Machine shops and small assembly halls move parts between stations all day in small lots. Staff now walk them across, and lots arrive late or mixed. They need an indoor delivery robot with a tray: it drives itself among people, brings parts at working height, carries a box lower down and charges itself. Floors are dry and hard, with ramps and door sills.

It is a mid-priced product: cost matters, but so do uptime and a tidy look. One person must be able to change the battery without lifting the robot. Staff must be able to stop it from front or rear, and push it when its controls are dead.

The maker is a small equipment builder with ordinary machining, sheet-metal, welding, plastics, moulding, casting, finishing and electronics suppliers.

| Need | Target or limit |
|---|---|
| Volume | 150 a year |
| Payload | 30 kg: 15 on the tray, 15 in the box |
| Tray parts | four, each up to 120 × 100 mm |
| Box | 400 × 300 × 180 mm, loaded from front or either side |
| Also carried | two 0.5 kg castings, on three 6.5 mm eyes at (0, 0), (6, −63), (82, −63); they hang 12 mm below the eyes |
| Leaning on tray centre | 450 N |
| Upper load faces | 550 to 750 mm high |
| Size | 650 wide, 900 long, 850 high |
| Turning on the spot | within a 1,000 mm circle |
| Empty mass | 100 kg |
| Speed | 1.2 m/s |
| Floor | 3° ramps; 10 mm sills from rest |
| Stop from full speed | 0.8 m, load staying put |
| Running | 8 h at 75 W average, 25.6 V |
| Existing dock | two sprung pins on the centre line, 133 and 155 mm high; robot up to 30 mm off centre |
| Safety | ISO 3691-4; sees a 200 mm high body lying on the floor; stops on touch in its direction of travel |

The designer's answer:

**What the floor asks of the drive**

I size the drive at the mass limit: 100 kg plus 31 kg of load. Starting at 0.5 m/s² up a 3° ramp takes 131 × (0.5 + 0.51) = 132 N, and rolling about 19 N more. On 150 mm wheels that is 151 × 0.075 / 2 = 5.7 N m a wheel.

Turning on the spot in a narrow aisle suggests two driven wheels on an axle through the middle of the body, with a swivel caster near each corner. A steered wheel at one end would swing the other end out. With the axle central, the bumper corners sweep a circle of 889 mm.

Four casters and two rigid wheels would leave the wheels hanging over any dip, so the drive wheels are sprung. Each has two springs of 2.4 N/mm, pressed 51 mm: 245 N. With about 6 kg of module, a wheel bears 306 N whatever the payload, because the casters carry that. At a friction of 0.6 it grips to 184 N, and the ramp asks 76.

The sill is the hard case. An 80 mm caster meeting a 10 mm step needs √(40² − 30²)/30 = 0.88 of its load as push. I estimate 366 N on the laden front pair, so 323 N, plus 17 N of rolling, against 368 N of grip. That is thin. A 100 mm caster would need only 0.75, but it lifts everything above it by about 23 mm. The scan plane is at about 181 mm and would then pass over a 200 mm body on the floor. I keep the 80 mm casters.

More spring force would help on the sill but take weight off the casters, which keep the body from pitching in a stop. The preload sits between those two limits and has no adjuster.

**Getting two motors and a battery between the wheels**

A 200 W servo with brake and encoder is 112 mm long. The carriage's inner face is 148 mm from the middle. Even at the full 650 mm width it would be only 192 mm out. An inline gearmotor of some 170 mm would fit there, but the two would leave about 45 mm between them, and the battery is 140 wide. So I take a 15:1 right-angle planetary gearbox and lay the motor fore and aft, tilted 20° upward. The motor's 0.64 N m gives 0.64 × 15 × 0.9 = 8.6 N m at the wheel. The drive peaks at 20 N m, and the gearbox is rated for 40. At 3,000 rpm the wheel could do 1.57 m/s; the robot runs at 1.2, and a safety speed monitor trips above 1.25.

The gearbox should see torque only. A C45 axle runs in two 6004 bearings, 24 mm between centres, with the wheel overhung. The outer one bears 306 × 62.9 / 24 = 800 N, well inside its static rating of about 5 kN. The milled 6061 carriage slides on two 16 mm rods, each with two ball bushings 50 mm apart. Wheel and gearbox twist it with about 17 N m, or 170 N a bushing. Travel is 12 mm each way, between rubber washers below and acetal spring guides that meet above.

The battery, 25.6 V and 30 Ah, stands between the modules. It lifts out through the bay once four floor screws, two strap screws and three plugs are undone.

**A tray with nothing in front of it**

The box must go in from three sides. Corner posts under the tray would be stiffest, but would stand in those openings. I put a column at the rear and cantilever the tray, so the side view is a C. Each side is a welded steel frame: two 31.75 mm square uprights with 2 mm wall, a top rail, and a 63.5 mm deep tray arm with a gusset.

Someone leaning with 450 N on the centre of the laden tray makes 600 N, 329 mm ahead of the front uprights' centres. That is 99 N m each, and at the drilled section of about 1,800 mm³ it gives 55 MPa, even if the rear uprights take none. The leaning point is 201 mm ahead of the axle and the front casters touch down at 269 when driving forward, so it doesn't tip the robot.

The frame is drilled after welding, so weld distortion doesn't move the holes. Two dowels set it on the load deck. The bay's back wall slopes at the top to clear the gussets.

The tray insert has four nests of 134 × 114 mm, each with a window for a sensor. On the rear deck, six posts lift the castings 16 mm, which leaves 4 mm under their lowest point; 6 mm pins enter the eyes.

**Skins for 150 robots a year**

Injection-moulding tools for panels this large aren't justified at 150 a year. Only the two cheeks curve in two directions, so only they are vacuum formed. They end 6 mm past the start of the R90 corners, where the surface already leans 3.8°, and so leave the mould. Fascia, band, rear cover, top cover and liner are laser-cut ABS bent hot over forms. The skirts are aluminium sheet with rolled corners; nothing is mounted in them, so they pull off sideways for a wheel or a scanner. Cover lugs are bonded into routed seats, and each M4 screw has a 6 mm hole, so seams can be shifted 1 mm each way.

Chassis plates are laser-cut, bent where needed and tapped. Posts, axles and hubs are turned. TPU tyres are moulded onto the hubs.

**Seeing, stopping and charging**

Two 270° safety scanners at opposite corners look all round through a slot between 168 and 200 mm. Safety edges wrap both ends and the corners. Two stop buttons sit low in wells, at diagonally opposite corners; a third stands at 612 mm on the rear, and a fourth at 570 mm in the tray fascia. With only the low one in front, 122 mm above the floor, one would have to stoop in the robot's path. The fourth sits in a yellow acetal block screwed up under the tray subplate, so that a slap on it doesn't load the fascia. It is wired in series with the low front one.

A scanner trip ramps down at 1.5 m/s²: 1.2² / 3 = 0.48 m, and the load needs a friction of 0.15 to stay put on the level, and 0.21 down a 3° ramp. A button or an edge cuts torque and drops the brakes. They hold 0.5 × 15 / 0.075 = 100 N a wheel, below the tyre's grip, so the wheels don't skid. A single light part on the 88 kg robot then needs a friction of 200 / (88 × 9.81) = 0.23.

Dock contacts are 90 mm copper bars in a phenolic block. A release button opens the brakes through its own relay and fuse, even with the controller dead.

Most leads that run fore and aft lie in two ducts beside the battery. Motor leads hang in loops for the suspension and rise through grommets; tray and switch leads go down inside the column.

**Putting it together**

Drive modules are built on the bench. Casters, posts and scanner brackets go on the end frames, and those on the base plate. Rods and modules follow; a clamp draws each top plate down against as much as 245 N. Then come load deck, skirts, electronics and column, then liner, covers, battery, bay floor and rear cover.

**Check against the brief**

- Volume: met; no process needs more than 150 a year. Price: not costed; the parts have to be priced, and the buyer asked for a limit.
- Payload: 15 + 15 kg carried in the sums above; braking with load to be tested.
- Tray parts: met, 134 × 114 mm nests. Box: met, 210 mm between rim and fascia, open on three sides. Castings: met, 4 mm clear.
- Leaning: 55 of 235 MPa in the S235 uprights with the tray laden. Bending in the 4.76 mm column feet and the load deck under them isn't shown and has to be worked out; the load deck under the column is to be tested.
- Load faces: met, tray 614 mm, casting seats 680.
- Size: met, 562 × 792 mm over the bumpers; 697 high at the pins, and under 755 at the sensor lead's loop. Turning: met, 889 mm.
- Mass: estimated at about 88 kg from the parts; to be weighed.
- Speed: set to 1.2 m/s, with 1.57 available. A trip at 1.2 would make it cruise below that, so the monitor trips above 1.25, and the scanner fields allow for 1.25² / 3 = 0.52 m of braking plus the reaction. The drive's overshoot has to stay within the 0.05 m/s between, and is to be measured. Ramp: met, 5.7 of 8.6 N m.
- Sill: missed so far. From rest, a laden robot's front casters need a friction of about 0.55, and the drive wheels, once they meet the sill, about 0.6; below that it needs a run-up. That is all the grip I count on, so the tyres need a grippier compound, which may wear faster. Which one stays well above 0.6, and how long it lasts, has to be found by trial on a sill.
- Stop: 0.48 m leaves 0.27 s for reaction; to be tested.
- Running: 768 Wh × 0.8 / 75 W = 8.2 h before it docks at 20%. The 75 W is to be measured. That is with a new pack; with a tenth of its capacity gone it is 7.4 h, so either the buyer agrees to a charge within the shift or the pack must grow.
- Dock: the bars reach 45 mm each side, but at the centre and about 32 mm out the pins land on screw heads; contact there is to be tested, and if it is poor the bars must be fixed from behind.
- Low body: seen on level floor, with the scan plane at 181 of 200 mm; whether levelling error and pitching on sills and ramps stay within those 19 mm over the field's length has to be worked out. Touch: met in layout for driving forward and back, with edges 16 mm proud of the body. In a turn on the spot only the scanners guard the middle of the flanks; the risk assessment has to show whether the edges must run on there. ISO 3691-4 as a whole to be tested.
- Battery change: met, 6.4 kg lifted out by one person through the bay. Stopping from front and rear: met, with buttons at 570 mm in front and 612 mm at the rear.
- Pushing: missed. It can be pushed with the isolator on, while the pack or a charger gives power, but there is no mechanical release, so with neither the wheels stay braked. The motor brakes need a hand release within reach from outside that closes when let go, or an emergency stop could find them open. The lever on the brake, a pull that follows the sprung module and the room for both have to be worked out with the motor's supplier. It may lengthen the motors, which clear the end frames by only about 6 mm at the lower stop.

One more trade-off: with brakes of 0.64 N m, or 128 N a wheel, an emergency stop in reverse would just unload the empty robot's front casters. I keep the preload for the grip on sills, and take brakes of 0.5 N m instead. At 100 N a wheel those casters keep about a fifth of their load, and 131 kg stops in 131 × 1.2² / 400 = 0.47 m on the level. A 3° ramp takes 67 N off the 200, so downhill it is 131 × 1.2² / (2 × 133) = 0.71 m, rolling left out, and the brakes have only 0.07 s to close within 0.8 m. That stop, and the empty one in reverse, are to be tested with the brakes' real torque.

Not yet in the model below:

- Release waits for: hand release, tyres.

design.py (build123d, millimetres) builds the pieces and their assembly, and ends with product, the parts list, where each made piece names the folder of its shop programs. Its other words: bodies: what moves as one, the first standing still; joins: how the copies of a body hold; joints: a tree, each at 0 in the pose drawn; stops: copies that meet at the end of a range; couples: gears, screws, belts and cables; rolls: how it runs on the floor; springs: their two ends; cables: drawn only; order: each copy with the way it comes from, and how far; show: about six seconds of the product at work; along: threaded on before the wire is fixed; carries: the load of its use; yearly: how many are made in a year; spec: the ratings, loads, sizes and flows of such a product; drives: what moves each axis; tools: tool points with their payload; unit: two parts of one bought reducer or screw. Part 1 of 4:

FILE: design.py
"""Indoor tray carrier robot: a differential-drive base under a C-shaped load module. Forward is -y; right and left are as seen from the front."""
import functools
import math

from build123d import *


# ---------------------------------------------------------------- outer form
HALF_W, HALF_L, CORNER = 265, 380, 90
FLAT_X, FLAT_Y = HALF_W - CORNER, HALF_L - CORNER  # centre of a corner
Z_DECK, Z_TRAY, Z_CEIL, Z_BAY, Z_SEAM = 663, 613, 535, 325, 230
STEP_TOP, STEP_FOOT, STEP_R = 15, -27, 20  # the slope from the tray up to the rear deck
BAY_BACK, BAY_SLOPE, BAY_SLOPE_Z, BAY_R = 108, -47, 458, 15
EDGE, CREASE_R = 11, 6  # white chamfer round tray, deck and bay
WALL, BLACK_WALL = 3, 4
RIM = 16  # from the outer face to the black covers
SEAM_X = 181  # the cheeks end short of the tangent, for draft
SEAM_GAP = 0.8  # a formed edge strays 0.5 and a cut one 0.3
TRIM_RUN = 8  # the chamfers run on past the trim line
INSERT, INSERT_R, TRAY_Y, REAR_Y = (426, 292), 32, -201, 208
POCKET, POCKET_R, POCKET_DEPTH, POCKET_PITCH, WINDOW = (134, 114), 10, 1.5, (160, 126), (22, 8)
FLOOR, FLOOR_R, FLOOR_Y = (450, 410), 50, -135
RIM_PAD_T, RIM_PAD_BACK = 4, BAY_BACK - BAY_R - 8  # it lifts the liner's rim 3 above the bay floor, as a lip for the load
RIM_SCREW_INSET, RIM_SCREW_X, RIM_SCREW_Y, RIM_INSERT_D = 27.5, 150, (-270, -120, 30), 5  # M4 from below
GRIP, GRIP_Y = (96, 26), -281  # hand slot in the bay floor
CUP, CUP_WALL = (104, 52, 28), 3  # closes the slot from below; fingers hook under its rear edge
Z_SLOT_TOP, Z_BAND_TOP, Z_LENS, Z_LENS_TAIL = 200, 228, 210, 219
LENS_X, LENS_Y, LENS_RAMP, CAMERA_Z, CAMERA_HOLE = 108, 195, 10, 216, 14
Z_NOTCH, NOTCH_LOW, NOTCH_HIGH = 100, 175, 235  # the skirt rises over the bumpers
PANEL_TOP, PANEL_FOOT, PANEL_Z = 133, 109, 108
BUMPER_Z, BUMPER_H, BUMPER_OUT, BUMPER_END = 63, 30, 16, 217
STOP_X, STOP_Z, WELL = 165, 122, (56, 34)  # the low stop buttons stand in wells, behind the stroke of the safety edges
SWITCH_HOLE = 22.3  # IEC 60947-5-1

# ---------------------------------------------------------------- stock and threads
PLATE, SHEET, BRACKET_T = 4.76, 1.9, 2.66
SHEET_R, BRACKET_R, PLATE_R = 2, 3, 5  # inside bend radii
TUBE, ARM_H, TUBE_WALL, TUBE_R = 31.75, 63.5, 2, 4
PITCH = {3: 0.5, 4: 0.7, 5: 0.8, 6: 1, 8: 1.25}
CLEAR = {3: 3.4, 4: 4.5, 5: 5.5, 6: 6.6, 8: 9}
LEAD_IN = 0.5
RIVET_NUT_D, RIVET_NUT_L, RIVET_NUT_THREAD = 6, 9, 3.5  # M4 with a small flush head; the thread begins below the face

# ---------------------------------------------------------------- chassis
Z_BASE = 40  # top of the base plate
BASE_X, BASE_Y, TONGUE_X, TONGUE_Y = 258, 203, 85, 372
WHEEL_NOTCH, DRIVE_NOTCH = (195, 82), (80, 44)
Z_SHELF, FOOT_Y, WALL_Y, SHELF_X, SHELF_Y, LIP_X, Z_LIP = 102, 160, 205, 212, 332, 100, 164
WING_X, LIP_Y = 134, HALF_L - SHEET  # the lip backs the skirt, and its wing carries the stop button's well
WELL_X, WELL_Z, WELL_T, WELL_DEPTH, WELL_THREAD = (104, 198), (102, 162), 24, 18.5, 13
WELL_SCREWS = [(125, 131), (125, 153)]  # x, z
Z_SHELF_TOP, Z_LOAD = Z_SHELF + PLATE, Z_SLOT_TOP + PLATE
CASTER_X, CASTER_Y, CASTER_D, CASTER_TRAIL, CASTER_HOLES = 170, 295, 80, 26, 52
DECK_POST_D, BAY_POST_D = 19.05, 15.875  # bright bar
RAIL_W, RAIL_H, RAIL_INSET, SIDE_RAIL_L, END_RAIL_L = 12.7, 31.75, 68, 570, 340
RAIL_X, RAIL_Y, Z_SLOT = HALF_W - RAIL_INSET, HALF_L - RAIL_INSET, Z_SLOT_TOP - RAIL_H
SIDE_RAIL_TOP, SIDE_RAIL_UNDER, END_RAIL_TOP, END_RAIL_UNDER = (100, 260), (0, 220), (65,), (130,)
SKIRT_FLANGE_X, BUMPER_INSET, END_TAB, SIDE_TAB = 243, SHEET + SEAM_GAP, 56, 30
BATTERY, BATTERY_PLAY, HATCH_PLAY = (140, 210, 135), 2, 4  # a low pack, so that a hand has room above it as it lifts out through the bay
BATTERY_Y, Z_BATTERY = BATTERY[1] / 2 + BATTERY_PLAY - FOOT_Y, Z_BASE + BATTERY[2]  # the end frame's foot is the front of its nest
HATCH, NEST_Y, NEST_EAR = (BATTERY[0] + 2 * HATCH_PLAY, BATTERY[1] + 2 * HATCH_PLAY), (-150, 76), (96, 40)
STRAP_W, STRAP_Y, STRAP_KNEE, STRAP_HOOK = 40, HATCH[1] / 2 + 14, HATCH[1] / 2 - 17, 12
PAD, PAD_SQUEEZED, PAD_Y = (40, 25), 8, 72
Z_STRAP = Z_BATTERY + PAD_SQUEEZED
SCANNER_W, SCANNER_H, SCANNER_BODY, SCANNER_HEAD, SCANNER_PLAY = 80, 80, 46, 66, 2
SCANNER_S, BRACKET_LIFT, BRACKET_ARM = 46, 8, 18  # S: out from a corner's centre along its diagonal
Z_BRACKET = Z_SHELF_TOP + BRACKET_LIFT
SCANNER_Z = Z_BRACKET + BRACKET_T
SCANNER_SCREWS = [(SCANNER_S + 12, -20), (SCANNER_S + 12, 20), (SCANNER_S + 29, 0)]
BRACKET_PIVOT, LEVEL_SCREWS = (-22, 0), [(50, -50), (50, 50)]  # a turn of both levelling nuts tilts the scan plane 0.6 degrees
CONTACT, CONTACT_R, CONTACT_Z, CONTACT_X, CONTACT_SUNK, CONTACT_PLAY = (90, 14), 5, (133, 155), 32, 0.5, 0.2
BLOCK_T, BLOCK_X, BLOCK_Z, BOSS_X, BOSS_H = 16, 72, (123, 165), 51, PLATE + SHEET  # the block's boss ends flush with the skirt
CONTACT_NOTCH, CONTACT_SEAT = (BOSS_X + 0.5, BLOCK_Z[0] - 0.5), BLOCK_T - CONTACT_SUNK - PLATE
SLEEVE, SLEEVE_HOLE, RING_LUG_T, WAVE_T = (8, 4.3, 12), 9, 0.8, 0.5
GROMMET_AT, RISER_AT, GROMMET_HOLE = (120, 22), (-100, 240), 28
CLINCH_HOLE, DOWEL_HOLE, DOWEL_CLEAR = 8.7, 5.98, 6.3

# ---------------------------------------------------------------- drive module, about the wheel's axis
WHEEL_D, WHEEL_W, TRACK, HUB_D, TYRE_R, TYRE_CROWN = 150, 40, 440, 138, 3, 1
AXLE_Z, WHEEL_IN = WHEEL_D / 2, (TRACK - WHEEL_W) / 2
TRAVEL, TILT, RATIO = 12, 20, 15
CARRIAGE_IN, CARRIAGE_T, CARRIAGE_BLOCK, CARRIAGE_Y, EAR_LOW, EAR_TOP, SADDLE = 148, 44, 40, 80, -17, 77, 42
ROD_X, ROD_Y, ROD_D, ROD_L = CARRIAGE_IN + CARRIAGE_T / 2, 60, 16, 150
ROD_PILOT, ROD_FLATS, ROD_WASHER = (12, 4), (14, 7), (17, 6.4, 3)  # the pilot stands in a reamed hole of the base plate
BUSH_D, BUSH_L, BUSH_SHOULDER, BUSH_FLOOR, BUSH_GAP = 28, 37, 20, 3, 13  # LM16UU, two on each rod: they take the wheel's moments as radial loads
BUSH_Z = [EAR_LOW + BUSH_FLOOR + k * (BUSH_L + BUSH_GAP) for k in (0, 1)]
CLIP_Z, CLIP_GROOVE, CLIP_T = BUSH_Z[1] + BUSH_L, (29.4, 1.3), 1.2  # DIN 472
BEARING_BORE, BEARING_D, BEARING_W, BEARING_SHOULDER, SPACER_L = 20, 42, 12, 37, 12  # 6004, sealed
PILOT_D, PILOT_L, FLANGE, BOLT_CIRCLE = 50, 3, 60, 70  # 60 mm servo flange
GEARBOX_SINK_D, GEARBOX_SINK = 10, 3  # counterbores for the gearbox's M5 cap screws
PILOT_SEAT = PILOT_L + 0.15  # the flange seats before the pilot reaches the bearing
BEARING_X = [CARRIAGE_IN + PILOT_SEAT, CARRIAGE_IN + PILOT_SEAT + BEARING_W + SPACER_L]
SEAT_DEPTH, SEAT_END, SPACER_D, SPACER_EDGE = PILOT_SEAT + 2 * BEARING_W + SPACER_L, BEARING_X[1] + BEARING_W, 26, 0.3
HUB_X, HUB_WEB, HUB_NOSE_D, HUB_RECESS_D, HUB_HOLE, HUB_HOLE_R = SEAT_END + SPACER_L, 228, 40, 124, 25, 42
STUB_D, STUB_X, COLLAR_D, SLIP, BEARING_FIT = 14, 112, 25, 0.03, 0.01  # bearing seats ground to m5
AXLE_END, AXLE_THREAD = HUB_WEB - 0.5, 17
KEY_L, WHEEL_KEY, STUB_KEY = 25, (6, 3.5, 213), (5, 3, 128)  # DIN 6885 A: width, depth in the shaft, x
KEYWAY_TO, KEY_FIT, LOCK_WASHER = 12.8, 0.03, (13.5, 8.7, 2.5)  # key seats P9
MOTOR_X, MOTOR_Y, STATOR_L, BRAKE_L, ENCODER_L = 115, 85, 73, 22, 17
TOP_T, TOP_W, TOP_SCREW_Y, TOP_SINK = 16, 30, 38, (11, 6.5)
GUIDE_FLANGE_D, GUIDE_FLANGE_T, GUIDE_D, GUIDE_FIT, SPIGOT_D, SPIGOT = 30, 3, 21, 0.08, 10, 5
GUIDE_H = (Z_SLOT_TOP - TOP_T - AXLE_Z - SADDLE - TRAVEL) / 2  # two guides meet at the upper stop
SPRING_Y, SPRING_D, SPRING_WIRE, SPRING_COILS, SPRING_FREE = 18, 28, 2.5, 10, 112
SPRING_L = 2 * (GUIDE_H - GUIDE_FLANGE_T) + TRAVEL  # 2.4 N/mm, 122 N as fitted: grip for a 10 mm sill when laden; the castors keep a third of the empty body's weight
STOP_T, END_WASHER_D = AXLE_Z + EAR_LOW - TRAVEL - Z_BASE, 30

# ---------------------------------------------------------------- column and tray frame
FRAME_X, REAR_SPACER = 150, 24  # key and isolator end inside the rear cover
BACK_FACE = HALF_L - WALL - REAR_SPACER
FRONT_Y, BACK_Y = BAY_BACK + BLACK_WALL + TUBE / 2, BACK_FACE - TUBE / 2
Z_TRAY_SUB, Z_DECK_SUB, Z_BAY_SUB = (z - BLACK_WALL - PLATE for z in (Z_TRAY, Z_DECK, Z_BAY - RIM_PAD_T))  # undersides
Z_FOOT, Z_ARM = Z_LOAD + PLATE, Z_TRAY_SUB - ARM_H
UPRIGHT_L, ARM_TIP, TOP_RAIL_Y, CROSS_L = Z_DECK_SUB - TUBE - Z_FOOT, -350, (30, 372), 2 * FRAME_X - TUBE
ARM_ROOT = FRONT_Y - TUBE / 2
COLUMN_FOOT_W, COLUMN_FOOT_Y, COLUMN_BOLT_Y, DOWEL_Y = 44, (85, 375), (95, 165, 225, 285), 195
GUSSET = (120, 68)
ARM_TOP_Y, ARM_UNDER_Y, TOP_RAIL_SCREW_Y = (-325, -160, -70), (-300, -110), (80, 200, 310)
LINER_SCREW_Z, REAR_SCREW_Z = (362, 425), (270, 420, 570)
LUG_W, LUG_R, LUG_H, LUG_REACH, LUG_TIP_R, BAND_LUG_H = 40, 8, 34, 59, 4, 22
LUG_SEAT, LUG_SEAT_R, LUG_SEAT_DEPTH = (LUG_W + 0.3, 28), 3.5, 0.5  # routed into the cover, it locates the lug for bonding
LUG_HOLE, LUG_SINK, DRIVER_HOLE = 6, (12, 2.4), 16  # a lug's screw floats 1 each way, for setting the seams
TRAY_LUG_Y, DECK_LUG_Y, BAY_LUG_Y, FRONT_LUG_X = (-270, -110), (110, 270), (-200, -20, 215), 80
SENSOR_THREAD, LEAD_HOLE, LEAD_AT = 8, 12, (-238, 178)
POST_D, POST_H, PIN_D, PIN_H, POST_THREAD = 9.525, 16, 6, 17, 9
STATIONS, STATION_POSTS = [(-80, 132), (80, 132)], [(-42, 35), (-36, -28), (40, -28)]
DECK_SENSORS, DECK_SENSOR_HOLES = [(-14, 118), (14, 118)], [(0, -6), (0, 6)]
SWITCH_PANEL_Z, SWITCH_PANEL_SCREW_Z, SWITCH_Z, SWITCH_WINDOW = (428, 562), (445, 545), 528, (272, 52)
REAR_SWITCHES = {kind: (x, SWITCH_Z) for kind, x in (("charger", -112), ("port", -74), ("key", -36), ("reset", 10), ("release", 56), ("isolator", 104))}
SWITCH_WINDOW_R, SURROUND_WALL = 12, 3
TOP_STOP, TOP_STOP_TONGUE, TOP_STOP_CLEAR = (0, 612), 70, 26  # x, z: alone, just under the deck's edge
COLLAR_OUT, COLLAR_H, COLLAR_SEAT, COLLAR_EDGE = 60, 22, 14, 1  # the mushroom stands 14 proud of the cover for its stroke of 5, and 2 inside the safety edge
COLLAR_DISH, COLLAR_NUT_ROOM, COLLAR_SCREW_X, COLLAR_THREAD, COLLAR_GAP = 32, (38, 9), 24.5, 13, 1
FRONT_STOP, STOP_BLOCK = (0, 570), (66, 24, 28)  # x, z, in the tray fascia; its block's width, reach below the button and depth
STOP_NOSE, STOP_SEAT, STOP_PANEL, STOP_NOSE_GAP = (44, 12), 4, 5.5, 1.5  # the gap lets the fascia shift 1 each way; the mushroom ends 2 inside the safety edge
FAN_AT, FAN_BORE, FAN_HOLES, SPEAKER_AT, SPEAKER_BORE = (-45, 464), 57, 50, (45, 464), 40  # x, z

# ---------------------------------------------------------------- electrics on the load deck
BOARD_T, BOARD_SPACER = 1.6, 5
CONTROL_AT, CONTROL_SIZE = (0, -246), (150, 90)
CONTROL_PLUGS = {"supply": (62, -16), "can": (62, 12), "lamp 1": (48, -36), "lamp 2": (-48, -36), "lamp 3": (-52, 36), "lamp 4": (52, 36),
                 "fan": (-64, 16), "speaker": (-64, 0), "dock": (-64, -16), "power": (-22, -36), **{f"sensor {k + 1}": (-35 + 14 * k, 36) for k in range(6)}}
LAMP_R, LAMP_ARC, LAMP_HOLE_R, LAMP_HOLE_ANGLES, LAMP_PLUG_R = (52, 82), (3, 87), 60, (12, 78), 58
EAR_T, EAR_L, SOCKET = 2, 11, (12, 10, 6)
SAFETY_LEADS = (("key", "left speed", "left driver", "right driver", "right speed", "reset"),
                ("supply", "charger pilot", "front edge", "front stop", "front scanner", "contactor 2"),
                ("rear stop", "rear edge", "rear scanner", "top stop", "computer", "brake relay"))
TERMINAL_LEADS = (("left drive", "right drive"), ("release", "converter"), ("safety", "minus"), ("drive in", "logic in"), ("to power relay", "from power relay"))
COMPUTER_LEADS = (("rear scanner", "port", "camera", "battery", "safety", "front scanner", "can", "supply"),)


def in_rows(rows, across, along, y=0):
    """Named sockets, evenly spaced on a lid."""
    return {name: (across * (i - (len(row) - 1) / 2), y + along * (j - (len(rows) - 1) / 2)) for j, row in enumerate(rows) for i, name in enumerate(row)}


UNITS = {  # size, sockets on the lid
    "driver": ((68, 110, 32), {**in_rows([("power", "encoder", "supply", "safety")], 16, 0, 44), "can": (0, -44)}),
    "computer": ((150, 100, 50), in_rows(COMPUTER_LEADS, 18, 0, -38)),
    "safety": ((100, 70, 45), in_rows(SAFETY_LEADS, 16, 22)),
    "contactor": ((40, 44, 42), {"out": (10, -13), "in": (10, 13), "coil": (-11, 0)}),
    "precharge": ((22, 28, 16), in_rows([("out",), ("in",)], 0, 14)),
    "converter": ((60, 64, 25), in_rows([("board", "computer", "supply")], 18, 0, 22)),
    "relay": ((34, 28, 32), in_rows([("dock", "sense"), ("minus", "out")], 16, 14)),
    "diode": ((34, 28, 20), in_rows([("out", "in")], 16, 0)),
    "fuse": ((44, 50, 22), in_rows([("pack",), ("main", "charge")], 20, 32)),
    "terminals": ((34, 82, 22), in_rows(TERMINAL_LEADS, 16, 16)),
    "power relay": ((34, 28, 32), in_rows([("in", "out"), ("key", "board")], 16, 14)),
    "brake relay": ((36, 36, 42), in_rows([("contactor", "right brake"), ("safety", "left brake"), ("supply", "button")], 16, 12)),
}
UNIT_AT = {  # all lie under the bay floor or between the column's feet, behind the rear cover
    "driver": [(140, -128), (-140, -128)], "converter": [(160, -248)], "terminals": [(-106, 128)], "safety": [(-28, 122)], "fuse": [(54, 112)],
    "contactor": [(104, 234), (104, 112)], "precharge": [(104, 173)], "computer": [(0, 246)], "relay": [(-21, 344)], "diode": [(21, 344)],
    "power relay": [(-106, 344)], "brake relay": [(106, 345)]}
DUCT_W, DUCT_H, DUCT_X, DUCT_Y, DUCT_SCREW_Y = 25, 100, 90, (-150, 45), (-130, 25)  # one on each side of the battery
CAMERA, CAMERA_SCREWS = (72, 25, 22), [(-24, -345), (24, -345)]


# ---------------------------------------------------------------- hole patterns
def pair(x, *ys):
    """Left and right of the middle plane."""
    return [(s * x, y) for y in ys for s in (1, -1)]


def quad(x, *ys):
    """Left and right, fore and aft."""
    return pair(x, *dict.fromkeys(s * y for y in ys for s in (1, -1)))


def grid(centre, across, along):
    return [(centre[0] + x, centre[1] + y) for x, y in quad(across / 2, along / 2)]


def polar(r, degrees, centre=(0, 0)):
    return centre[0] + r * math.cos(math.radians(degrees)), centre[1] + r * math.sin(math.radians(degrees))


def halfturn(points):
    return [(s * x, s * y) for s in (1, -1) for x, y in points]


def seen(place, points):
    """Points of a piece's own plane, in plan."""
    return [tuple((place * Pos(*p)).position)[:2] for p in points]


DIAGONAL = Location((FLAT_X, FLAT_Y, 0), (0, 0, 45))  # the rear scanner's corner
CORNERS = [Location((x, y, 0), (0, 0, a)) for x, y, a in ((FLAT_X, -FLAT_Y, -90), (-FLAT_X, -FLAT_Y, 180), (-FLAT_X, FLAT_Y, 90), (FLAT_X, FLAT_Y, 0))]
FRAME_SCREWS = pair(40, 172) + pair(180, 172)
CASTER_SCREWS = [p for centre in pair(CASTER_X, CASTER_Y) for p in grid(centre, CASTER_HOLES, CASTER_HOLES)]
DECK_POSTS, BAY_POSTS = pair(112, FLAT_Y), pair(215, -250, 35)
BUMPER_END_TABS, BUMPER_SIDE_TABS = pair(55, 360), pair(246, 180)
SKIRT_SCREWS = [(252, y) for y in (-150, -105, 105, 150)]
PANEL_SCREWS = pair(80, 134, 154)  # x, z
RAIL_TOP = quad(RAIL_X, *SIDE_RAIL_TOP) + quad(END_RAIL_TOP[0], RAIL_Y)
RAIL_UNDER = quad(RAIL_X, *SIDE_RAIL_UNDER) + quad(END_RAIL_UNDER[0], RAIL_Y)
LAMP_HOLES = [polar(LAMP_HOLE_R, a) for a in LAMP_HOLE_ANGLES]
CONTROL_HOLES = quad(70, 40) + [(0, 20), (0, -40)]
BOARD_SCREWS = seen(Pos(*CONTROL_AT), CONTROL_HOLES) + [p for corner in CORNERS for p in seen(corner, LAMP_HOLES)]
UNIT_SCREWS = [(x, y + s * (UNITS[kind][0][1] + EAR_L) / 2) for kind, spots in UNIT_AT.items() for x, y in spots for s in (1, -1)]
UNIT_SCREWS += CAMERA_SCREWS + pair(DUCT_X, *DUCT_SCREW_Y)
NEST_SCREWS, STRAP_SCREWS = pair(NEST_EAR[0] - 12, NEST_Y[0] + NEST_EAR[1] / 2) + pair(50, NEST_Y[1] - 11), pair(STRAP_W / 4, BATTERY_Y - STRAP_Y)
BLOCK_SCREWS = pair(BLOCK_X - 10, sum(BLOCK_Z) / 2)  # x, z
FLANGE_BOLTS = [polar(BOLT_CIRCLE / 2, 45 + 90 * k) for k in range(4)]
GEARBOX_BOLTS = [polar(BOLT_CIRCLE / 2, 45 + TILT + 90 * k) for k in range(4)]  # y, z
LUG_X, LUG_Y = HALF_W - WALL + LUG_SEAT_DEPTH - LUG_REACH, WALL - LUG_SEAT_DEPTH + LUG_REACH - HALF_L
TRAY_LUGS, DECK_LUGS, BAY_LUGS, FRONT_LUGS = pair(LUG_X, *TRAY_LUG_Y), pair(LUG_X, *DECK_LUG_Y), pair(LUG_X, *BAY_LUG_Y), pair(FRONT_LUG_X, LUG_Y)
LUG_SEAT_DROP = LUG_H - LUG_SEAT[1] / 2  # from a subplate to the middle of a seat
CHEEK_SEATS = [(y, z - LUG_SEAT_DROP) for ys, z in ((TRAY_LUG_Y, Z_TRAY_SUB), (DECK_LUG_Y, Z_DECK_SUB), (BAY_LUG_Y, Z_BAY_SUB)) for y in ys]  # y, z
FASCIA_SEATS, BAND_SEATS = (pair(FRONT_LUG_X, z - LUG_SEAT_DROP) for z in (Z_TRAY_SUB, Z_BAY_SUB))  # x, z
INSERT_SCREWS = quad(185, 118)
FLOOR_SCREWS = pair(128, -230, -40)
RIM_SCREWS = pair(HALF_W - RIM_SCREW_INSET, *RIM_SCREW_Y) + [(k * RIM_SCREW_X, RIM_SCREW_INSET - HALF_L) for k in (1, 0, -1)]
POCKETS = grid((0, 0), *POCKET_PITCH)
TRAY_SENSORS = grid((0, TRAY_Y), *POCKET_PITCH)
WORK_POSTS = [(x + u, y + v) for x, y in STATIONS for u, v in STATION_POSTS]
DECK_SENSOR_SCREWS = [p for centre in DECK_SENSORS for p in seen(Pos(*centre), DECK_SENSOR_HOLES)]
FAN_SCREWS = grid(FAN_AT, FAN_HOLES, FAN_HOLES)
COLLAR_SCREWS = pair(COLLAR_SCREW_X, TOP_STOP[1])  # x, z
STOP_BLOCK_SCREWS = pair(25, -352)

# ---------------------------------------------------------------- shared features
UP, DOWN = (Align.CENTER, Align.CENTER, Align.MIN), (Align.CENTER, Align.CENTER, Align.MAX)
X, Y, Z = Vector(1, 0, 0), Vector(0, 1, 0), Vector(0, 0, 1)


def facing(point, way):
    """A place whose z points along way."""
    return Plane(origin=point, z_dir=way).location


def on_top(points, z):
    return [Location((x, y, z)) for x, y in points]


def from_below(points, z):
    return [Location((x, y, z), (180, 0, 0)) for x, y in points]


def on_end(points, y, way):
    """Places on a face across y, from x and z."""
    return [facing((x, y, z), way) for x, z in points]


def holes(places, d, depth):
    with Locations(*places):
        Cylinder(d / 2, depth, align=DOWN, mode=Mode.SUBTRACT)


def countersunk(places, size, depth):
    """For ISO 10642."""
    holes(places, CLEAR[size], depth)
    with Locations(*places):
        Cone(CLEAR[size] / 2, 1.12 * size, 1.12 * size - CLEAR[size] / 2, align=DOWN, mode=Mode.SUBTRACT)


def lug_holes(points):
    """Oversize and counterbored, in a subplate."""
    holes(on_top(points, PLATE), LUG_HOLE, PLATE)
    holes(on_top(points, PLATE), *LUG_SINK)


def tapped(places, size, depth):
    """A blind thread, drilled three pitches deeper."""
    core, deep = size - PITCH[size], depth + 3 * PITCH[size]
    holes(places, size, depth)
    holes(places, core, deep)
    with Locations(*[place * Pos(0, 0, -deep) for place in places]):
        Cone(0, core / 2, 0.3 * core, align=DOWN, mode=Mode.SUBTRACT)


def plan(inset=0, mode=Mode.ADD):
    """The robot's outline from above."""
    RectangleRounded(2 * (HALF_W - inset), 2 * (HALF_L - inset), CORNER - inset, mode=mode)


def rounded(x0, y0, x1, y1, r=0, mode=Mode.ADD):
    with Locations(((x0 + x1) / 2, (y0 + y1) / 2)):
        if r:
            RectangleRounded(abs(x1 - x0), abs(y1 - y0), r, mode=mode)
        else:
            Rectangle(abs(x1 - x0), abs(y1 - y0), mode=mode)


def folded(points, radii, t):
    """The section of a bent sheet: points and radii of one face, the metal lying to its left."""
    with BuildSketch() as section:
        with BuildLine():
            FilletPolyline(*points, radius=radii)
            offset(amount=t, side=Side.LEFT)
        make_face()
    return section.sketch.faces()[0] if section.sketch.faces()[0].normal_at().Z > 0 else -section.sketch.faces()[0]


def turned(*points):
    """A half section about z, from radii and heights."""
    with BuildSketch(Plane.XZ) as section:
        Polygon(*points, align=None)
    return section.sketch


def ring(outer, bore, length, lead=0.0):
    with BuildPart() as part:
        Cylinder(outer / 2, length, align=UP)
        Cylinder(bore / 2, length, align=UP, mode=Mode.SUBTRACT)
        if lead:
            chamfer(part.edges().filter_by(GeomType.CIRCLE), lead)
    return part.part


# ================================================================ chassis
def make_base_plate():
    with BuildPart() as part:
        with BuildSketch() as outline:
            Rectangle(2 * BASE_X, 2 * BASE_Y)
            Rectangle(2 * TONGUE_X, 2 * TONGUE_Y)
            for s in (1, -1):
                for x, y in (WHEEL_NOTCH, DRIVE_NOTCH):
                    rounded(s * x, -y, s * HALF_W, y, mode=Mode.SUBTRACT)
            fillet(outline.vertices(), 6)
        extrude(amount=-PLATE)
        holes(on_top(halfturn(BUMPER_END_TABS + BUMPER_SIDE_TABS + SKIRT_SCREWS) + NEST_SCREWS, 0), 4, PLATE)
        holes(on_top(halfturn(FRAME_SCREWS), 0), CLEAR[6], PLATE)
        holes(on_top(quad(ROD_X, ROD_Y), 0), ROD_PILOT[0], PLATE)
    return part.part


def make_end_frame():
    """Foot, wall, caster shelf with two lugs for the scanner's levelling screws, and the lip that holds the skirts."""
    lip, wide = LIP_Y, PLATE_R + PLATE
    with BuildPart() as part:
        with BuildSketch(Plane.YZ):
            add(folded([(FOOT_Y, Z_BASE), (WALL_Y, Z_BASE), (WALL_Y, Z_SHELF), (lip, Z_SHELF), (lip, Z_LIP)], [wide, PLATE_R, wide], PLATE))
        extrude(amount=SHELF_X, both=True)
        with BuildSketch() as outline:
            rounded(-SHELF_X, 0, SHELF_X, SHELF_Y)
            rounded(-LIP_X, 0, LIP_X, HALF_L)
            fillet([v for v in outline.vertices() if abs(v.Y - SHELF_Y) < 1], 8)
        extrude(amount=Z_LIP, mode=Mode.INTERSECT)
        with BuildSketch(Plane.XY.offset(Z_SHELF)):
            for point in seen(DIAGONAL, LEVEL_SCREWS):
                SlotCenterPoint((FLAT_X, FLAT_Y), point, BRACKET_ARM)
        extrude(amount=PLATE)
        with BuildSketch(Plane.XZ.offset(-lip)):
            rounded(-WING_X, STOP_Z, WING_X, Z_LIP, 4)
        extrude(amount=PLATE)
        with BuildSketch(Plane.XZ.offset(-lip)):
            rounded(-CONTACT_NOTCH[0], CONTACT_NOTCH[1], CONTACT_NOTCH[0], Z_SLOT_TOP, 4)
        extrude(amount=PLATE, mode=Mode.SUBTRACT)
        holes(on_top(FRAME_SCREWS, Z_BASE + PLATE), CLEAR[6], PLATE)
        holes(on_top(CASTER_SCREWS, Z_SHELF_TOP), CLEAR[6], PLATE)
        holes(on_top(DECK_POSTS, Z_SHELF_TOP), CLEAR[8], PLATE)
        holes(on_top(seen(DIAGONAL, [BRACKET_PIVOT]), Z_SHELF_TOP), 4, PLATE)
        holes(on_top(seen(DIAGONAL, LEVEL_SCREWS), Z_SHELF_TOP), 5, PLATE)
        holes(on_end(PANEL_SCREWS, lip, Y), 4, PLATE)
        countersunk(on_end(BLOCK_SCREWS + [(-x, z) for x, z in WELL_SCREWS], lip, Y), 4, PLATE)
    return part.part


def post(d, length, size, depth):
    with BuildPart() as part:
        Cylinder(d / 2, length, align=UP)
        chamfer(part.edges().filter_by(GeomType.CIRCLE), LEAD_IN)
        tapped(on_top([(0, 0)], length) + from_below([(0, 0)], 0), size, depth)
    return part.part


DECK_POST = (DECK_POST_D, Z_SLOT_TOP - Z_SHELF_TOP, 8, 14)  # diameter, length, thread, its depth
BAY_POST = (BAY_POST_D, Z_BAY_SUB - Z_LOAD, 5, 10)
RAIL_THREAD = 13


def make_deck_post():
    return post(*DECK_POST)


def make_bay_post():
    return post(*BAY_POST)


def make_load_deck():
    with BuildPart() as part:
        with BuildSketch():
            plan(WALL + SEAM_GAP)
            with Locations((0, BATTERY_Y)):
                RectangleRounded(*HATCH, HATCH_PLAY, mode=Mode.SUBTRACT)
        extrude(amount=PLATE)
        holes(on_top(halfturn([GROMMET_AT, RISER_AT]), PLATE), GROMMET_HOLE, PLATE)
        holes(on_top(halfturn(DECK_POSTS), PLATE), CLEAR[8], PLATE)
        holes(on_top(BAY_POSTS + quad(ROD_X, TOP_SCREW_Y), PLATE), CLEAR[5], PLATE)
        holes(on_top(RAIL_TOP, PLATE), CLEAR[4], PLATE)
        holes(on_top(pair(FRAME_X, *COLUMN_BOLT_Y), PLATE), CLINCH_HOLE, PLATE)
        holes(on_top(pair(FRAME_X, DOWEL_Y), PLATE), DOWEL_HOLE, PLATE)
        holes(on_top(UNIT_SCREWS + STRAP_SCREWS, PLATE), 4, PLATE)
        holes(on_top(BOARD_SCREWS, PLATE), 3, PLATE)
    return part.part


def slot_rail(length, top, under):
    """The back wall of the scan slot; it stiffens the load deck."""
    spots = lambda ys: [(0, y) for y in dict.fromkeys(s * y for y in ys for s in (1, -1))]
    with BuildPart() as part:
        Box(RAIL_W, length, RAIL_H)
        tapped(on_top(spots(top), RAIL_H / 2) + from_below(spots(under), -RAIL_H / 2), 4, RAIL_THREAD)
    return part.part


def make_side_rail():
    return slot_rail(SIDE_RAIL_L, SIDE_RAIL_TOP, SIDE_RAIL_UNDER)


def make_end_rail():
    return slot_rail(END_RAIL_L, END_RAIL_TOP, END_RAIL_UNDER)


def make_slot_floor():
    """Its notches are open, so that a scanner slides out along the diagonal."""
    with BuildPart() as part:
        with BuildSketch():
            plan(SHEET + SEAM_GAP)
            RectangleRounded(2 * RAIL_X - RAIL_W - 4, 2 * RAIL_Y - RAIL_W - 4, 55, mode=Mode.SUBTRACT)
            for head, outside in zip(halfturn(seen(DIAGONAL, [(SCANNER_S, 0)])), halfturn(seen(DIAGONAL, [(CORNER, 0)]))):
                SlotCenterPoint(outside, head, SCANNER_HEAD + 2 * SCANNER_PLAY, mode=Mode.SUBTRACT)
        extrude(amount=-SHEET)
        holes(on_top(RAIL_UNDER, 0), CLEAR[4], SHEET)
    return part.part


def make_battery_nest():
    """Holds the battery's foot at both sides and the rear."""
    x, y = BATTERY[0] / 2 + BATTERY_PLAY, BATTERY_Y + BATTERY[1] / 2 + BATTERY_PLAY
    with BuildPart() as part:
        with BuildSketch():
            rounded(-DRIVE_NOTCH[0], NEST_Y[0], DRIVE_NOTCH[0], NEST_Y[1], 4)
            rounded(-NEST_EAR[0], NEST_Y[0], NEST_EAR[0], NEST_Y[0] + NEST_EAR[1], 4)
            rounded(-x, -FOOT_Y, x, y, mode=Mode.SUBTRACT)
        extrude(amount=PLATE)
        holes(on_top(NEST_SCREWS, PLATE), CLEAR[4], PLATE)
    return part.part


def make_battery_strap():
    """Hooks under the load deck at the rear, is screwed down in front, and presses the battery through two foam pads."""
    y, low, hook, wide = STRAP_KNEE, Z_STRAP - Z_LOAD, -PLATE - SHEET, SHEET_R + SHEET
    with BuildPart() as part:
        with BuildSketch(Plane.YZ):
            add(folded([(-STRAP_Y - 8, 0), (-y, 0), (-y, low), (y, low), (y, hook), (HATCH[1] / 2 + STRAP_HOOK, hook)], [SHEET_R, wide, wide, SHEET_R], SHEET))
        extrude(amount=STRAP_W / 2, both=True)
        holes(on_top([(x, v - BATTERY_Y) for x, v in STRAP_SCREWS], SHEET), CLEAR[4], SHEET)
    return part.part


def make_scanner_bracket():
    """A flat seat on three points: a spacer under its tail and two levelling screws. It stays set while a scanner is changed."""
    with BuildPart() as part:
        with BuildSketch():
            with Locations((SCANNER_S, 0)):
                Circle(SCANNER_W / 2 - 2)
            SlotArc(Edge.make_line(*LEVEL_SCREWS), BRACKET_ARM)
            SlotArc(Edge.make_line(BRACKET_PIVOT, (SCANNER_S, 0)), BRACKET_ARM)
        extrude(amount=BRACKET_T)
        holes(on_top([BRACKET_PIVOT, *SCANNER_SCREWS], BRACKET_T), CLEAR[4], BRACKET_T)
        holes(on_top(LEVEL_SCREWS, BRACKET_T), CLEAR[5], BRACKET_T)
    return part.part


def make_stop_well():
    """Holds a low stop button on the end frame, behind the skirt's window; z points outward from its mouth."""
    with BuildPart() as part:
        with BuildSketch():
            rounded(WELL_X[0], WELL_Z[0], WELL_X[1], WELL_Z[1], 8)
        extrude(amount=-WELL_T)
        with BuildSketch():
            with Locations((STOP_X, STOP_Z)):
                SlotOverall(*WELL)
        extrude(amount=-WELL_DEPTH, mode=Mode.SUBTRACT)
        holes(on_top([(STOP_X, STOP_Z)], 0), SWITCH_HOLE, WELL_T)
        tapped(on_top(WELL_SCREWS, 0), 4, WELL_THREAD)
    return part.part


EDGE_LEAD_X, EDGE_SLEEVE = 118, (6, 8)  # where a safety edge's lead goes in


def make_bumper_rail():
    """Carries the safety edge round the rear; turned half round, round the front."""
    x, y, wide, end = HALF_W - BUMPER_INSET, HALF_L - BUMPER_INSET, BRACKET_R + BRACKET_T, BUMPER_SIDE_TABS[0][1] - SIDE_TAB / 2
    with BuildPart() as part:
        with BuildSketch(Plane.XY.offset(Z_BASE + wide + 1)):
            add(folded([(x, end), (x, y), (-x, y), (-x, end)], CORNER - BUMPER_INSET, BRACKET_T))
        extrude(amount=Z_NOTCH - Z_BASE - wide)
        tab = folded([(-25, Z_BASE), (0, Z_BASE), (0, Z_BASE + wide + 2)], wide, BRACKET_T)
        ends, sides = [((u, y, 0), Y) for u, _ in BUMPER_END_TABS], [((math.copysign(x, u), v, 0), X * math.copysign(1, u)) for u, v in BUMPER_SIDE_TABS]
        for roots, width in ((ends, END_TAB), (sides, SIDE_TAB)):
            with BuildSketch(*[Plane(origin=root, x_dir=out, z_dir=out.cross(Z)) for root, out in roots]):
                add(tab)
            extrude(amount=width / 2, both=True)
        holes(on_top(BUMPER_END_TABS + BUMPER_SIDE_TABS, Z_BASE + BRACKET_T), CLEAR[4], BRACKET_T)
        holes(on_end([(EDGE_LEAD_X, BUMPER_Z)], y, Y), EDGE_SLEEVE[0] + 1, BRACKET_T)
    return part.part


def make_skirt():
    """The right half; turned half round, the left one. Nothing is mounted in it, so that it draws off sideways."""
    low, wide, gap = Z_BASE - PLATE - SHEET, SHEET_R + SHEET, SEAM_GAP / 2
    with BuildPart() as part:
        with BuildSketch(Plane.XY.offset(low)):
            add(folded([(gap, -HALF_L), (HALF_W, -HALF_L), (HALF_W, HALF_L), (gap, HALF_L)], CORNER, SHEET))
        extrude(amount=Z_SLOT - low)
        with BuildSketch(Plane.YZ):
            half = [(NOTCH_LOW, low + wide), (NOTCH_HIGH, Z_NOTCH), (HALF_L + 1, Z_NOTCH), (HALF_L + 1, Z_SLOT_TOP)]
            Polygon(*half, *[(-y, z) for y, z in half[::-1]], align=None)
        extrude(amount=HALF_W + 1, mode=Mode.INTERSECT)
        with BuildSketch(Plane.XZ):
            add(folded([(SKIRT_FLANGE_X, low), (HALF_W, low), (HALF_W, low + wide + 2)], wide, SHEET))
        extrude(amount=NOTCH_LOW, both=True)
        with BuildSketch(Plane.XZ):
            rounded(-CONTACT_NOTCH[0], CONTACT_NOTCH[1], CONTACT_NOTCH[0], Z_SLOT_TOP, 4)
        extrude(amount=HALF_L, both=True, mode=Mode.SUBTRACT)
        holes(from_below(SKIRT_SCREWS, low), CLEAR[4], SHEET)
        for s in (1, -1):
            holes(on_end([p for p in PANEL_SCREWS if p[0] > 0], s * HALF_L, s * Y), CLEAR[5], SHEET)
        with BuildSketch(Plane.XZ.offset(HALF_L)):
            with Locations((STOP_X, STOP_Z)):
                SlotOverall(*WELL)
        extrude(amount=3 * SHEET, dir=Y - 0.1 * X, mode=Mode.SUBTRACT)  # about square to the sheet, where the corner begins
    return part.part


def make_front_panel():
    with BuildPart() as part:
        with BuildSketch() as outline:
            Polygon((-PANEL_FOOT, PANEL_Z), (PANEL_FOOT, PANEL_Z), (PANEL_TOP, Z_SLOT), (-PANEL_TOP, Z_SLOT), align=None)
            fillet(outline.vertices(), 1.5)
        extrude(amount=SHEET)
        holes(on_top(PANEL_SCREWS, SHEET), CLEAR[4], SHEET)
    return part.part


def make_contact_block():
    """Sits behind the rear lip; the two dock contacts lie sunk in its boss, with a rib between them"""
    with BuildPart() as part:
        with BuildSketch():
            rounded(-BLOCK_X, BLOCK_Z[0], BLOCK_X, BLOCK_Z[1], 4)
        extrude(amount=BLOCK_T - BOSS_H)
        with BuildSketch():
            rounded(-BOSS_X, BLOCK_Z[0], BOSS_X, BLOCK_Z[1], 4)
        extrude(amount=BLOCK_T)
        with BuildSketch(Plane.XY.offset(CONTACT_SEAT)):
            with Locations(*[(0, z) for z in CONTACT_Z]):
                RectangleRounded(CONTACT[0] + 2 * CONTACT_PLAY, CONTACT[1] + 2 * CONTACT_PLAY, CONTACT_R)
        extrude(amount=BLOCK_T, mode=Mode.SUBTRACT)
        holes(on_top(BLOCK_SCREWS + pair(CONTACT_X, *CONTACT_Z), BLOCK_T), 4, BLOCK_T)
        holes(on_top([(0, z) for z in CONTACT_Z], BLOCK_T), SLEEVE_HOLE, BLOCK_T)
    return part.part


def make_charging_contact():
    """The outer screws only hold it. The middle one clamps bar, copper sleeve and ring lug, with no plastic between."""
    with BuildPart() as part:
        with BuildSketch():
            RectangleRounded(*CONTACT, CONTACT_R)
        extrude(amount=PLATE)
        countersunk(on_top([(0, 0), *pair(CONTACT_X, 0)], PLATE), 4, PLATE)
    return part.part


# ================================================================ drive module
def make_carriage():
    """x along the axle from its inboard face; bearings and gearbox pilot are bored in one setting. The springs stand between its ears."""
    with BuildPart() as part:
        with BuildSketch(Plane.YZ) as outline:
            rounded(-CARRIAGE_Y, EAR_LOW, CARRIAGE_Y, EAR_TOP)
            rounded(-CARRIAGE_BLOCK, -CARRIAGE_BLOCK, CARRIAGE_BLOCK, 0)
            rounded(-CARRIAGE_BLOCK, SADDLE, CARRIAGE_BLOCK, EAR_TOP, mode=Mode.SUBTRACT)
            outer = lambda v: abs(v.X) > CARRIAGE_Y - 1 or v.Y > EAR_TOP - 1
            fillet([v for v in outline.vertices() if not outer(v)], 7)
            fillet([v for v in outline.vertices() if outer(v)], 3)
        extrude(amount=CARRIAGE_T)
        mouth = [facing((0, 0, 0), -X)]
        holes(mouth, PILOT_D, PILOT_SEAT)
        holes(mouth, BEARING_D, SEAT_DEPTH)
        holes(mouth, BEARING_SHOULDER, CARRIAGE_T)
        holes([facing((0, y, z), -X) for y, z in GEARBOX_BOLTS], CLEAR[5], CARRIAGE_T)
        holes([facing((CARRIAGE_T, y, z), X) for y, z in GEARBOX_BOLTS], GEARBOX_SINK_D, GEARBOX_SINK)
        rods = [(CARRIAGE_T / 2, s * ROD_Y) for s in (1, -1)]
        holes(on_top(rods, EAR_TOP), BUSH_D, EAR_TOP - BUSH_Z[0])
        holes(on_top(rods, EAR_TOP), BUSH_SHOULDER, EAR_TOP - EAR_LOW)
        holes(from_below(rods, CLIP_Z), *CLIP_GROOVE)
        holes(on_top([(CARRIAGE_T / 2, s * SPRING_Y) for s in (1, -1)], SADDLE), SPIGOT_D, SPIGOT)
        rims = lambda d, at: [e for e in part.edges().filter_by(GeomType.CIRCLE) if abs(2 * e.radius - d) < 0.01 and at(e.arc_center)]
        chamfer(rims(PILOT_D, lambda c: c.X < 0.1) + rims(BEARING_D, lambda c: c.X < PILOT_SEAT + 0.1) + rims(BUSH_D, lambda c: c.Z > EAR_TOP - 0.1), LEAD_IN)
    return part.part


ROD_SEAT = Z_BASE + ROD_L - Z_SLOT_TOP + TOP_T


def make_top_plate():
    rods = [(0, s * ROD_Y) for s in (1, -1)]
    with BuildPart() as part:
        with BuildSketch():
            RectangleRounded(TOP_W, 2 * CARRIAGE_Y, 5)
        extrude(amount=TOP_T)
        holes(from_below(rods, 0), ROD_D, ROD_SEAT)
        chamfer([e for e in part.edges().group_by(Axis.Z)[0].filter_by(GeomType.CIRCLE) if e.is_closed], LEAD_IN)
        holes(from_below([(0, s * SPRING_Y) for s in (1, -1)], 0), SPIGOT_D, SPIGOT)
        holes(on_top(rods, TOP_T), CLEAR[6], TOP_T)
        holes(on_top(rods, TOP_T), *TOP_SINK)
        holes(on_top([(0, s * TOP_SCREW_Y) for s in (1, -1)], TOP_T), 5, TOP_T)
    return part.part


def axle_profile(stock=0):
    """Radius and z from the wheel end inward, with stock for grinding on the bearing seats; z is the module's x."""
    wheel, seat, collar, stub, c = (BEARING_BORE - SLIP) / 2, (BEARING_BORE + BEARING_FIT) / 2 + stock, COLLAR_D / 2, (STUB_D - SLIP) / 2, LEAD_IN
    return [(wheel - c, AXLE_END), (wheel, AXLE_END - c), (wheel, SEAT_END + 1), (seat, SEAT_END), (seat, BEARING_X[0]), (collar, BEARING_X[0]),
            (collar, CARRIAGE_IN), (stub, CARRIAGE_IN), (stub, STUB_X + c), (stub - c, STUB_X)]


def make_axle():
    with BuildPart() as part:
        revolve(turned((0, AXLE_END), *axle_profile(), (0, STUB_X)), Axis.Z)
        tapped(on_top([(0, 0)], AXLE_END), 8, AXLE_THREAD)
        for (width, depth, z), d in ((WHEEL_KEY, BEARING_BORE), (STUB_KEY, STUB_D)):
            with BuildSketch(Plane(origin=(0, d / 2 - depth, z), x_dir=Z, z_dir=Y)):
                SlotOverall(KEY_L, width - KEY_FIT)
            extrude(amount=2 * depth, mode=Mode.SUBTRACT)
    return part.part


INNER_SPACER, OUTER_SPACER = (SPACER_D, BEARING_BORE + 0.1, SPACER_L), (BEARING_D - 0.1, BEARING_SHOULDER, SPACER_L)
BUSH_SPACER = (BUSH_D - 0.2, BUSH_SHOULDER, BUSH_GAP)


def make_bushing_spacer():
    return ring(*BUSH_SPACER, SPACER_EDGE)


def make_inner_spacer():
    """One between the bearings, one between the outer bearing and the hub."""
    return ring(*INNER_SPACER, SPACER_EDGE)


def make_outer_spacer():
    return ring(*OUTER_SPACER, SPACER_EDGE)


HUB_HOLES = [polar(HUB_HOLE_R, 60 * k) for k in range(6)]


def make_wheel_hub():
    """The rim is knurled and primed for the tyre; the knurl is drawn smooth"""
    bore, nose, rim, recess, out, c = BEARING_BORE / 2, HUB_NOSE_D / 2, HUB_D / 2, HUB_RECESS_D / 2, WHEEL_IN + WHEEL_W, LEAD_IN
    with BuildPart() as part:
        revolve(turned((bore, HUB_X + c), (bore + c, HUB_X), (nose, HUB_X), (nose, WHEEL_IN), (rim, WHEEL_IN), (rim, out), (recess + c, out), (recess, out - c),
                       (recess, HUB_WEB), (bore, HUB_WEB)), Axis.Z)
        holes(on_top(HUB_HOLES, HUB_WEB), HUB_HOLE, HUB_WEB - WHEEL_IN)
        with BuildSketch(Plane.XY.offset(HUB_X)):
            rounded(0, -WHEEL_KEY[0] / 2, KEYWAY_TO, WHEEL_KEY[0] / 2)
        extrude(amount=HUB_WEB - HUB_X, mode=Mode.SUBTRACT)
    return part.part


def make_tyre():
    """Polyurethane, moulded on the hub; its crown is also its draft."""
    shoulder, side = WHEEL_D / 2 - TYRE_CROWN, WHEEL_W / 2
    with BuildPart() as part:
        with BuildSketch(Plane.XZ) as section:
            with BuildLine():
                Polyline((shoulder, side), (HUB_D / 2, side), (HUB_D / 2, -side), (shoulder, -side))
                ThreePointArc((shoulder, -side), (WHEEL_D / 2, 0), (shoulder, side))
            make_face()
            fillet([v for v in section.vertices() if v.X > HUB_D / 2 + 1], TYRE_R)
        revolve(axis=Axis.Z)
    return part.part


def make_end_washer():
    return ring(END_WASHER_D, CLEAR[8], PLATE)


def make_stop_washer():
    return ring(GUIDE_FLANGE_D, ROD_D + 0.5, STOP_T)


def guide_profile():
    """Radius and z from the tip down to the spigot."""
    tube, flange, spigot, c = GUIDE_D / 2, GUIDE_FLANGE_D / 2, (SPIGOT_D + GUIDE_FIT) / 2, LEAD_IN
    return [(tube - c, GUIDE_H), (tube, GUIDE_H - c), (tube, GUIDE_FLANGE_T), (flange, GUIDE_FLANGE_T), (flange, 0), (spigot, 0), (spigot, c - SPIGOT), (spigot - c, -SPIGOT)]


def make_spring_guide():
    """Seats and guides a spring, which holds it home, and is the upper stop."""
    with BuildPart() as part:
        revolve(turned((0, GUIDE_H), *guide_profile(), (0, -SPIGOT)), Axis.Z)
    return part.part


def make_spring():
    return ring(SPRING_D, SPRING_D - 2 * SPRING_WIRE, SPRING_L)


# ================================================================ light band
def lens_view(gap):
    """A lens from the rear, in x and z: full height round the corner, and a narrow tail toward the middle."""
    end, far, top = LENS_X + gap, HALF_W + 1, Z_BAND_TOP + 1
    with BuildSketch() as view:
        Polygon((end, top), (end, Z_LENS_TAIL), (FLAT_X - LENS_RAMP + gap - 2, Z_LENS_TAIL), (FLAT_X + gap - 2, Z_LENS), (far, Z_LENS), (far, top), align=None)
    return view.sketch

def make_light_band():
    """The rear half; turned half round, the front one. The hole is the camera's in front, and an air inlet at the rear."""
    with BuildPart() as part:
        with BuildSketch(Plane.XY.offset(Z_SLOT_TOP)):
            add(folded([(HALF_W, SEAM_GAP / 2), (HALF_W, HALF_L), (-HALF_W, HALF_L), (-HALF_W, SEAM_GAP / 2)], CORNER, WALL))
        extrude(amount=Z_BAND_TOP - Z_SLOT_TOP)
        with BuildSketch(Plane.XZ.offset(-LENS_Y)):
            add(lens_view(0))
            mirror(about=Plane.YZ)
        extrude(amount=HALF_L, dir=Y, mode=Mode.SUBTRACT)
        holes(on_end([(0, CAMERA_Z)], HALF_L, Y), CAMERA_HOLE, WALL)
    return part.part


def make_lamp_lens():
    """Rear right and front left."""
    with BuildPart() as part:
        with BuildSketch(Plane.XY.offset(Z_LENS)):
            add(folded([(HALF_W, LENS_Y + SEAM_GAP), (HALF_W, HALF_L), (LENS_X, HALF_L)], CORNER, WALL))
        extrude(amount=Z_BAND_TOP - Z_LENS)
        with BuildSketch(Plane.XZ):
            add(lens_view(SEAM_GAP))
        extrude(amount=HALF_L + 1, dir=Y, mode=Mode.INTERSECT)
    return part.part


def make_mirrored_lens():
    """Rear left and front right."""
    with BuildPart() as part:
        add(mirror(make_lamp_lens(), Plane.YZ, mode=Mode.PRIVATE))
    return part.part


def lug(reach, height, t, radius, hole):
    """An angle that is bonded to a cover; the origin is at its screw."""
    with BuildPart() as part:
        with BuildSketch(Plane.XZ):
            add(folded([(-9, 0), (reach, 0), (reach, height)], radius + t, t))
        extrude(amount=LUG_W / 2, both=True)
        fillet(part.edges().filter_by(Axis.X).group_by(Axis.Z)[-1], LUG_TIP_R)
        holes(on_top([(0, 0)], t), hole, t)
    return part.part


def make_band_lug():
    return lug(RAIL_INSET - WALL, BAND_LUG_H, SHEET, SHEET_R, CLEAR[4])


def make_cover_lug():
    return lug(LUG_REACH, LUG_H, PLATE, LUG_R, 4)


def make_lamp_board():
    with BuildPart() as part:
        with BuildSketch():
            with BuildLine():
                for r in LAMP_R:
                    CenterArc((0, 0), r, LAMP_ARC[0], LAMP_ARC[1] - LAMP_ARC[0])
                for a in LAMP_ARC:
                    Line(*[polar(r, a) for r in LAMP_R])
            make_face()
        extrude(amount=BOARD_T, dir=Z)
        holes(on_top(LAMP_HOLES, BOARD_T), 3.2, BOARD_T)
    return part.part


def make_control_board():
    with BuildPart() as part:
        with BuildSketch():
            RectangleRounded(*CONTROL_SIZE, 3)
        extrude(amount=BOARD_T)
        holes(on_top(CONTROL_HOLES, BOARD_T), 3.2, BOARD_T)
    return part.part


# ================================================================ column frame: one MIG weldment, drilled in a jig after welding
def tube(height, y0, y1, top=(), under=()):
    """A length along y, with seats for rivet nuts in its upper and lower wall."""
    with BuildPart() as part:
        with BuildSketch(Plane.XZ.offset(-y1)):
            RectangleRounded(TUBE, height, TUBE_R)
            RectangleRounded(TUBE - 2 * TUBE_WALL, height - 2 * TUBE_WALL, TUBE_R - TUBE_WALL, mode=Mode.SUBTRACT)
        extrude(amount=y1 - y0)
        for seat in on_top([(0, y) for y in top], height / 2) + from_below([(0, y) for y in under], -height / 2):
            holes([seat], RIVET_NUT_D, TUBE_WALL)
            with Locations(seat):
                Cone(RIVET_NUT_D / 2, RIVET_NUT_D / 2 + LEAD_IN, LEAD_IN, align=DOWN, mode=Mode.SUBTRACT)
    return part.part


def make_front_upright():
    return tube(TUBE, 0, UPRIGHT_L, top=[z - Z_FOOT for z in LINER_SCREW_Z])


def make_rear_upright():
    return tube(TUBE, 0, UPRIGHT_L, under=[z - Z_FOOT for z in REAR_SCREW_Z + SWITCH_PANEL_SCREW_Z])


def make_top_rail():
    return tube(TUBE, *TOP_RAIL_Y, top=TOP_RAIL_SCREW_Y)


def make_cross_tube():
    with BuildPart() as part:
        add(tube(TUBE, -CROSS_L / 2, CROSS_L / 2))
        holes(from_below([(0, 0)], -TUBE / 2), 4.5, TUBE_WALL)  # vents it for welding
    return part.part


def make_tray_arm():
    return tube(ARM_H, ARM_TIP, ARM_ROOT, top=ARM_TOP_Y, under=ARM_UNDER_Y)


def make_gusset():
    (long, high), nose = GUSSET, 6
    with BuildPart() as part:
        with BuildSketch():
            Polygon((-nose, 0), (-long, 0), (-long, -nose), (-nose, -high), (0, -high), (0, -nose), align=None)
        extrude(amount=PLATE / 2, both=True)
    return part.part


def make_column_foot():
    with BuildPart() as part:
        with BuildSketch():
            rounded(-COLUMN_FOOT_W / 2, COLUMN_FOOT_Y[0], COLUMN_FOOT_W / 2, COLUMN_FOOT_Y[1], 4)
        extrude(amount=PLATE)
        holes(on_top([(0, y) for y in COLUMN_BOLT_Y], PLATE), CLEAR[6], PLATE)
        holes(on_top([(0, DOWEL_Y)], PLATE), DOWEL_CLEAR, PLATE)
    return part.part


def make_switch_panel():
    """Keeps all wiring off the rear cover. Its tongue lies on the rear cross tube, which takes a slap on the stop button"""
    front, half = BACK_FACE + PLATE, TOP_STOP_TONGUE / 2
    with BuildPart() as part:
        with BuildSketch(Plane.XZ.offset(-front)) as outline:
            rounded(-FRAME_X - TUBE / 2, SWITCH_PANEL_Z[0], FRAME_X + TUBE / 2, SWITCH_PANEL_Z[1])
            rounded(-half, SWITCH_Z, half, TOP_STOP[1] + half)
            fillet(outline.vertices(), 6)
        extrude(amount=PLATE)
        holes(on_end([TOP_STOP], front, Y), TOP_STOP_CLEAR, PLATE)
        holes(on_end(COLLAR_SCREWS, front, Y), CLEAR[4], PLATE)
        holes(on_end(REAR_SWITCHES.values(), front, Y), SWITCH_HOLE, PLATE)
        holes(on_end([FAN_AT], front, Y), FAN_BORE, PLATE)
        holes(on_end([SPEAKER_AT], front, Y), SPEAKER_BORE, PLATE)
        holes(on_end(FAN_SCREWS, front, Y), 4, PLATE)
        holes(on_end(pair(FRAME_X, *SWITCH_PANEL_SCREW_Z), front, Y), CLEAR[4], PLATE)
    return part.part


def make_stop_collar():
    """Lifts the upper stop button out through the rear cover, and is its yellow ground; z points outward from the switch panel"""
    with BuildPart() as part:
        Cylinder(COLLAR_OUT / 2, COLLAR_H, align=UP)
        chamfer(part.edges().filter_by(GeomType.CIRCLE), COLLAR_EDGE)
        holes(on_top([(0, 0)], COLLAR_H), COLLAR_DISH, COLLAR_H - COLLAR_SEAT)
        holes(on_top([(0, 0)], COLLAR_H), SWITCH_HOLE, COLLAR_H)
        holes(from_below([(0, 0)], 0), *COLLAR_NUT_ROOM)
        rims = part.edges().filter_by(GeomType.CIRCLE).group_by(Axis.Z)
        chamfer([rims[k].sort_by(SortBy.RADIUS)[0] for k in (0, -1)], LEAD_IN)
        tapped(from_below(pair(COLLAR_SCREW_X, 0), 0), 4, COLLAR_THREAD)
    return part.part


def make_stop_block():
    """Hangs the front stop button under the tray subplate; its nose fills the fascia's hole as yellow ground. z points outward from its front"""
    (width, below, depth), (nose, out), (middle, height) = STOP_BLOCK, STOP_NOSE, FRONT_STOP
    with BuildPart() as part:
        with BuildSketch():
            rounded(middle - width / 2, height - below, middle + width / 2, Z_TRAY_SUB, 4)
        extrude(amount=-depth)
        with Locations((middle, height, 0)):
            Cylinder(nose / 2, out, align=UP)
        holes(on_top([FRONT_STOP], out), COLLAR_DISH, out - STOP_SEAT)
        holes(on_top([FRONT_STOP], out), SWITCH_HOLE, out + depth)
        holes(from_below([FRONT_STOP], -depth), COLLAR_NUT_ROOM[0], depth + STOP_SEAT - STOP_PANEL)
        tapped([facing((x, Z_TRAY_SUB, out - HALF_L - y), Y) for x, y in STOP_BLOCK_SCREWS], 4, COLLAR_THREAD)
    return part.part
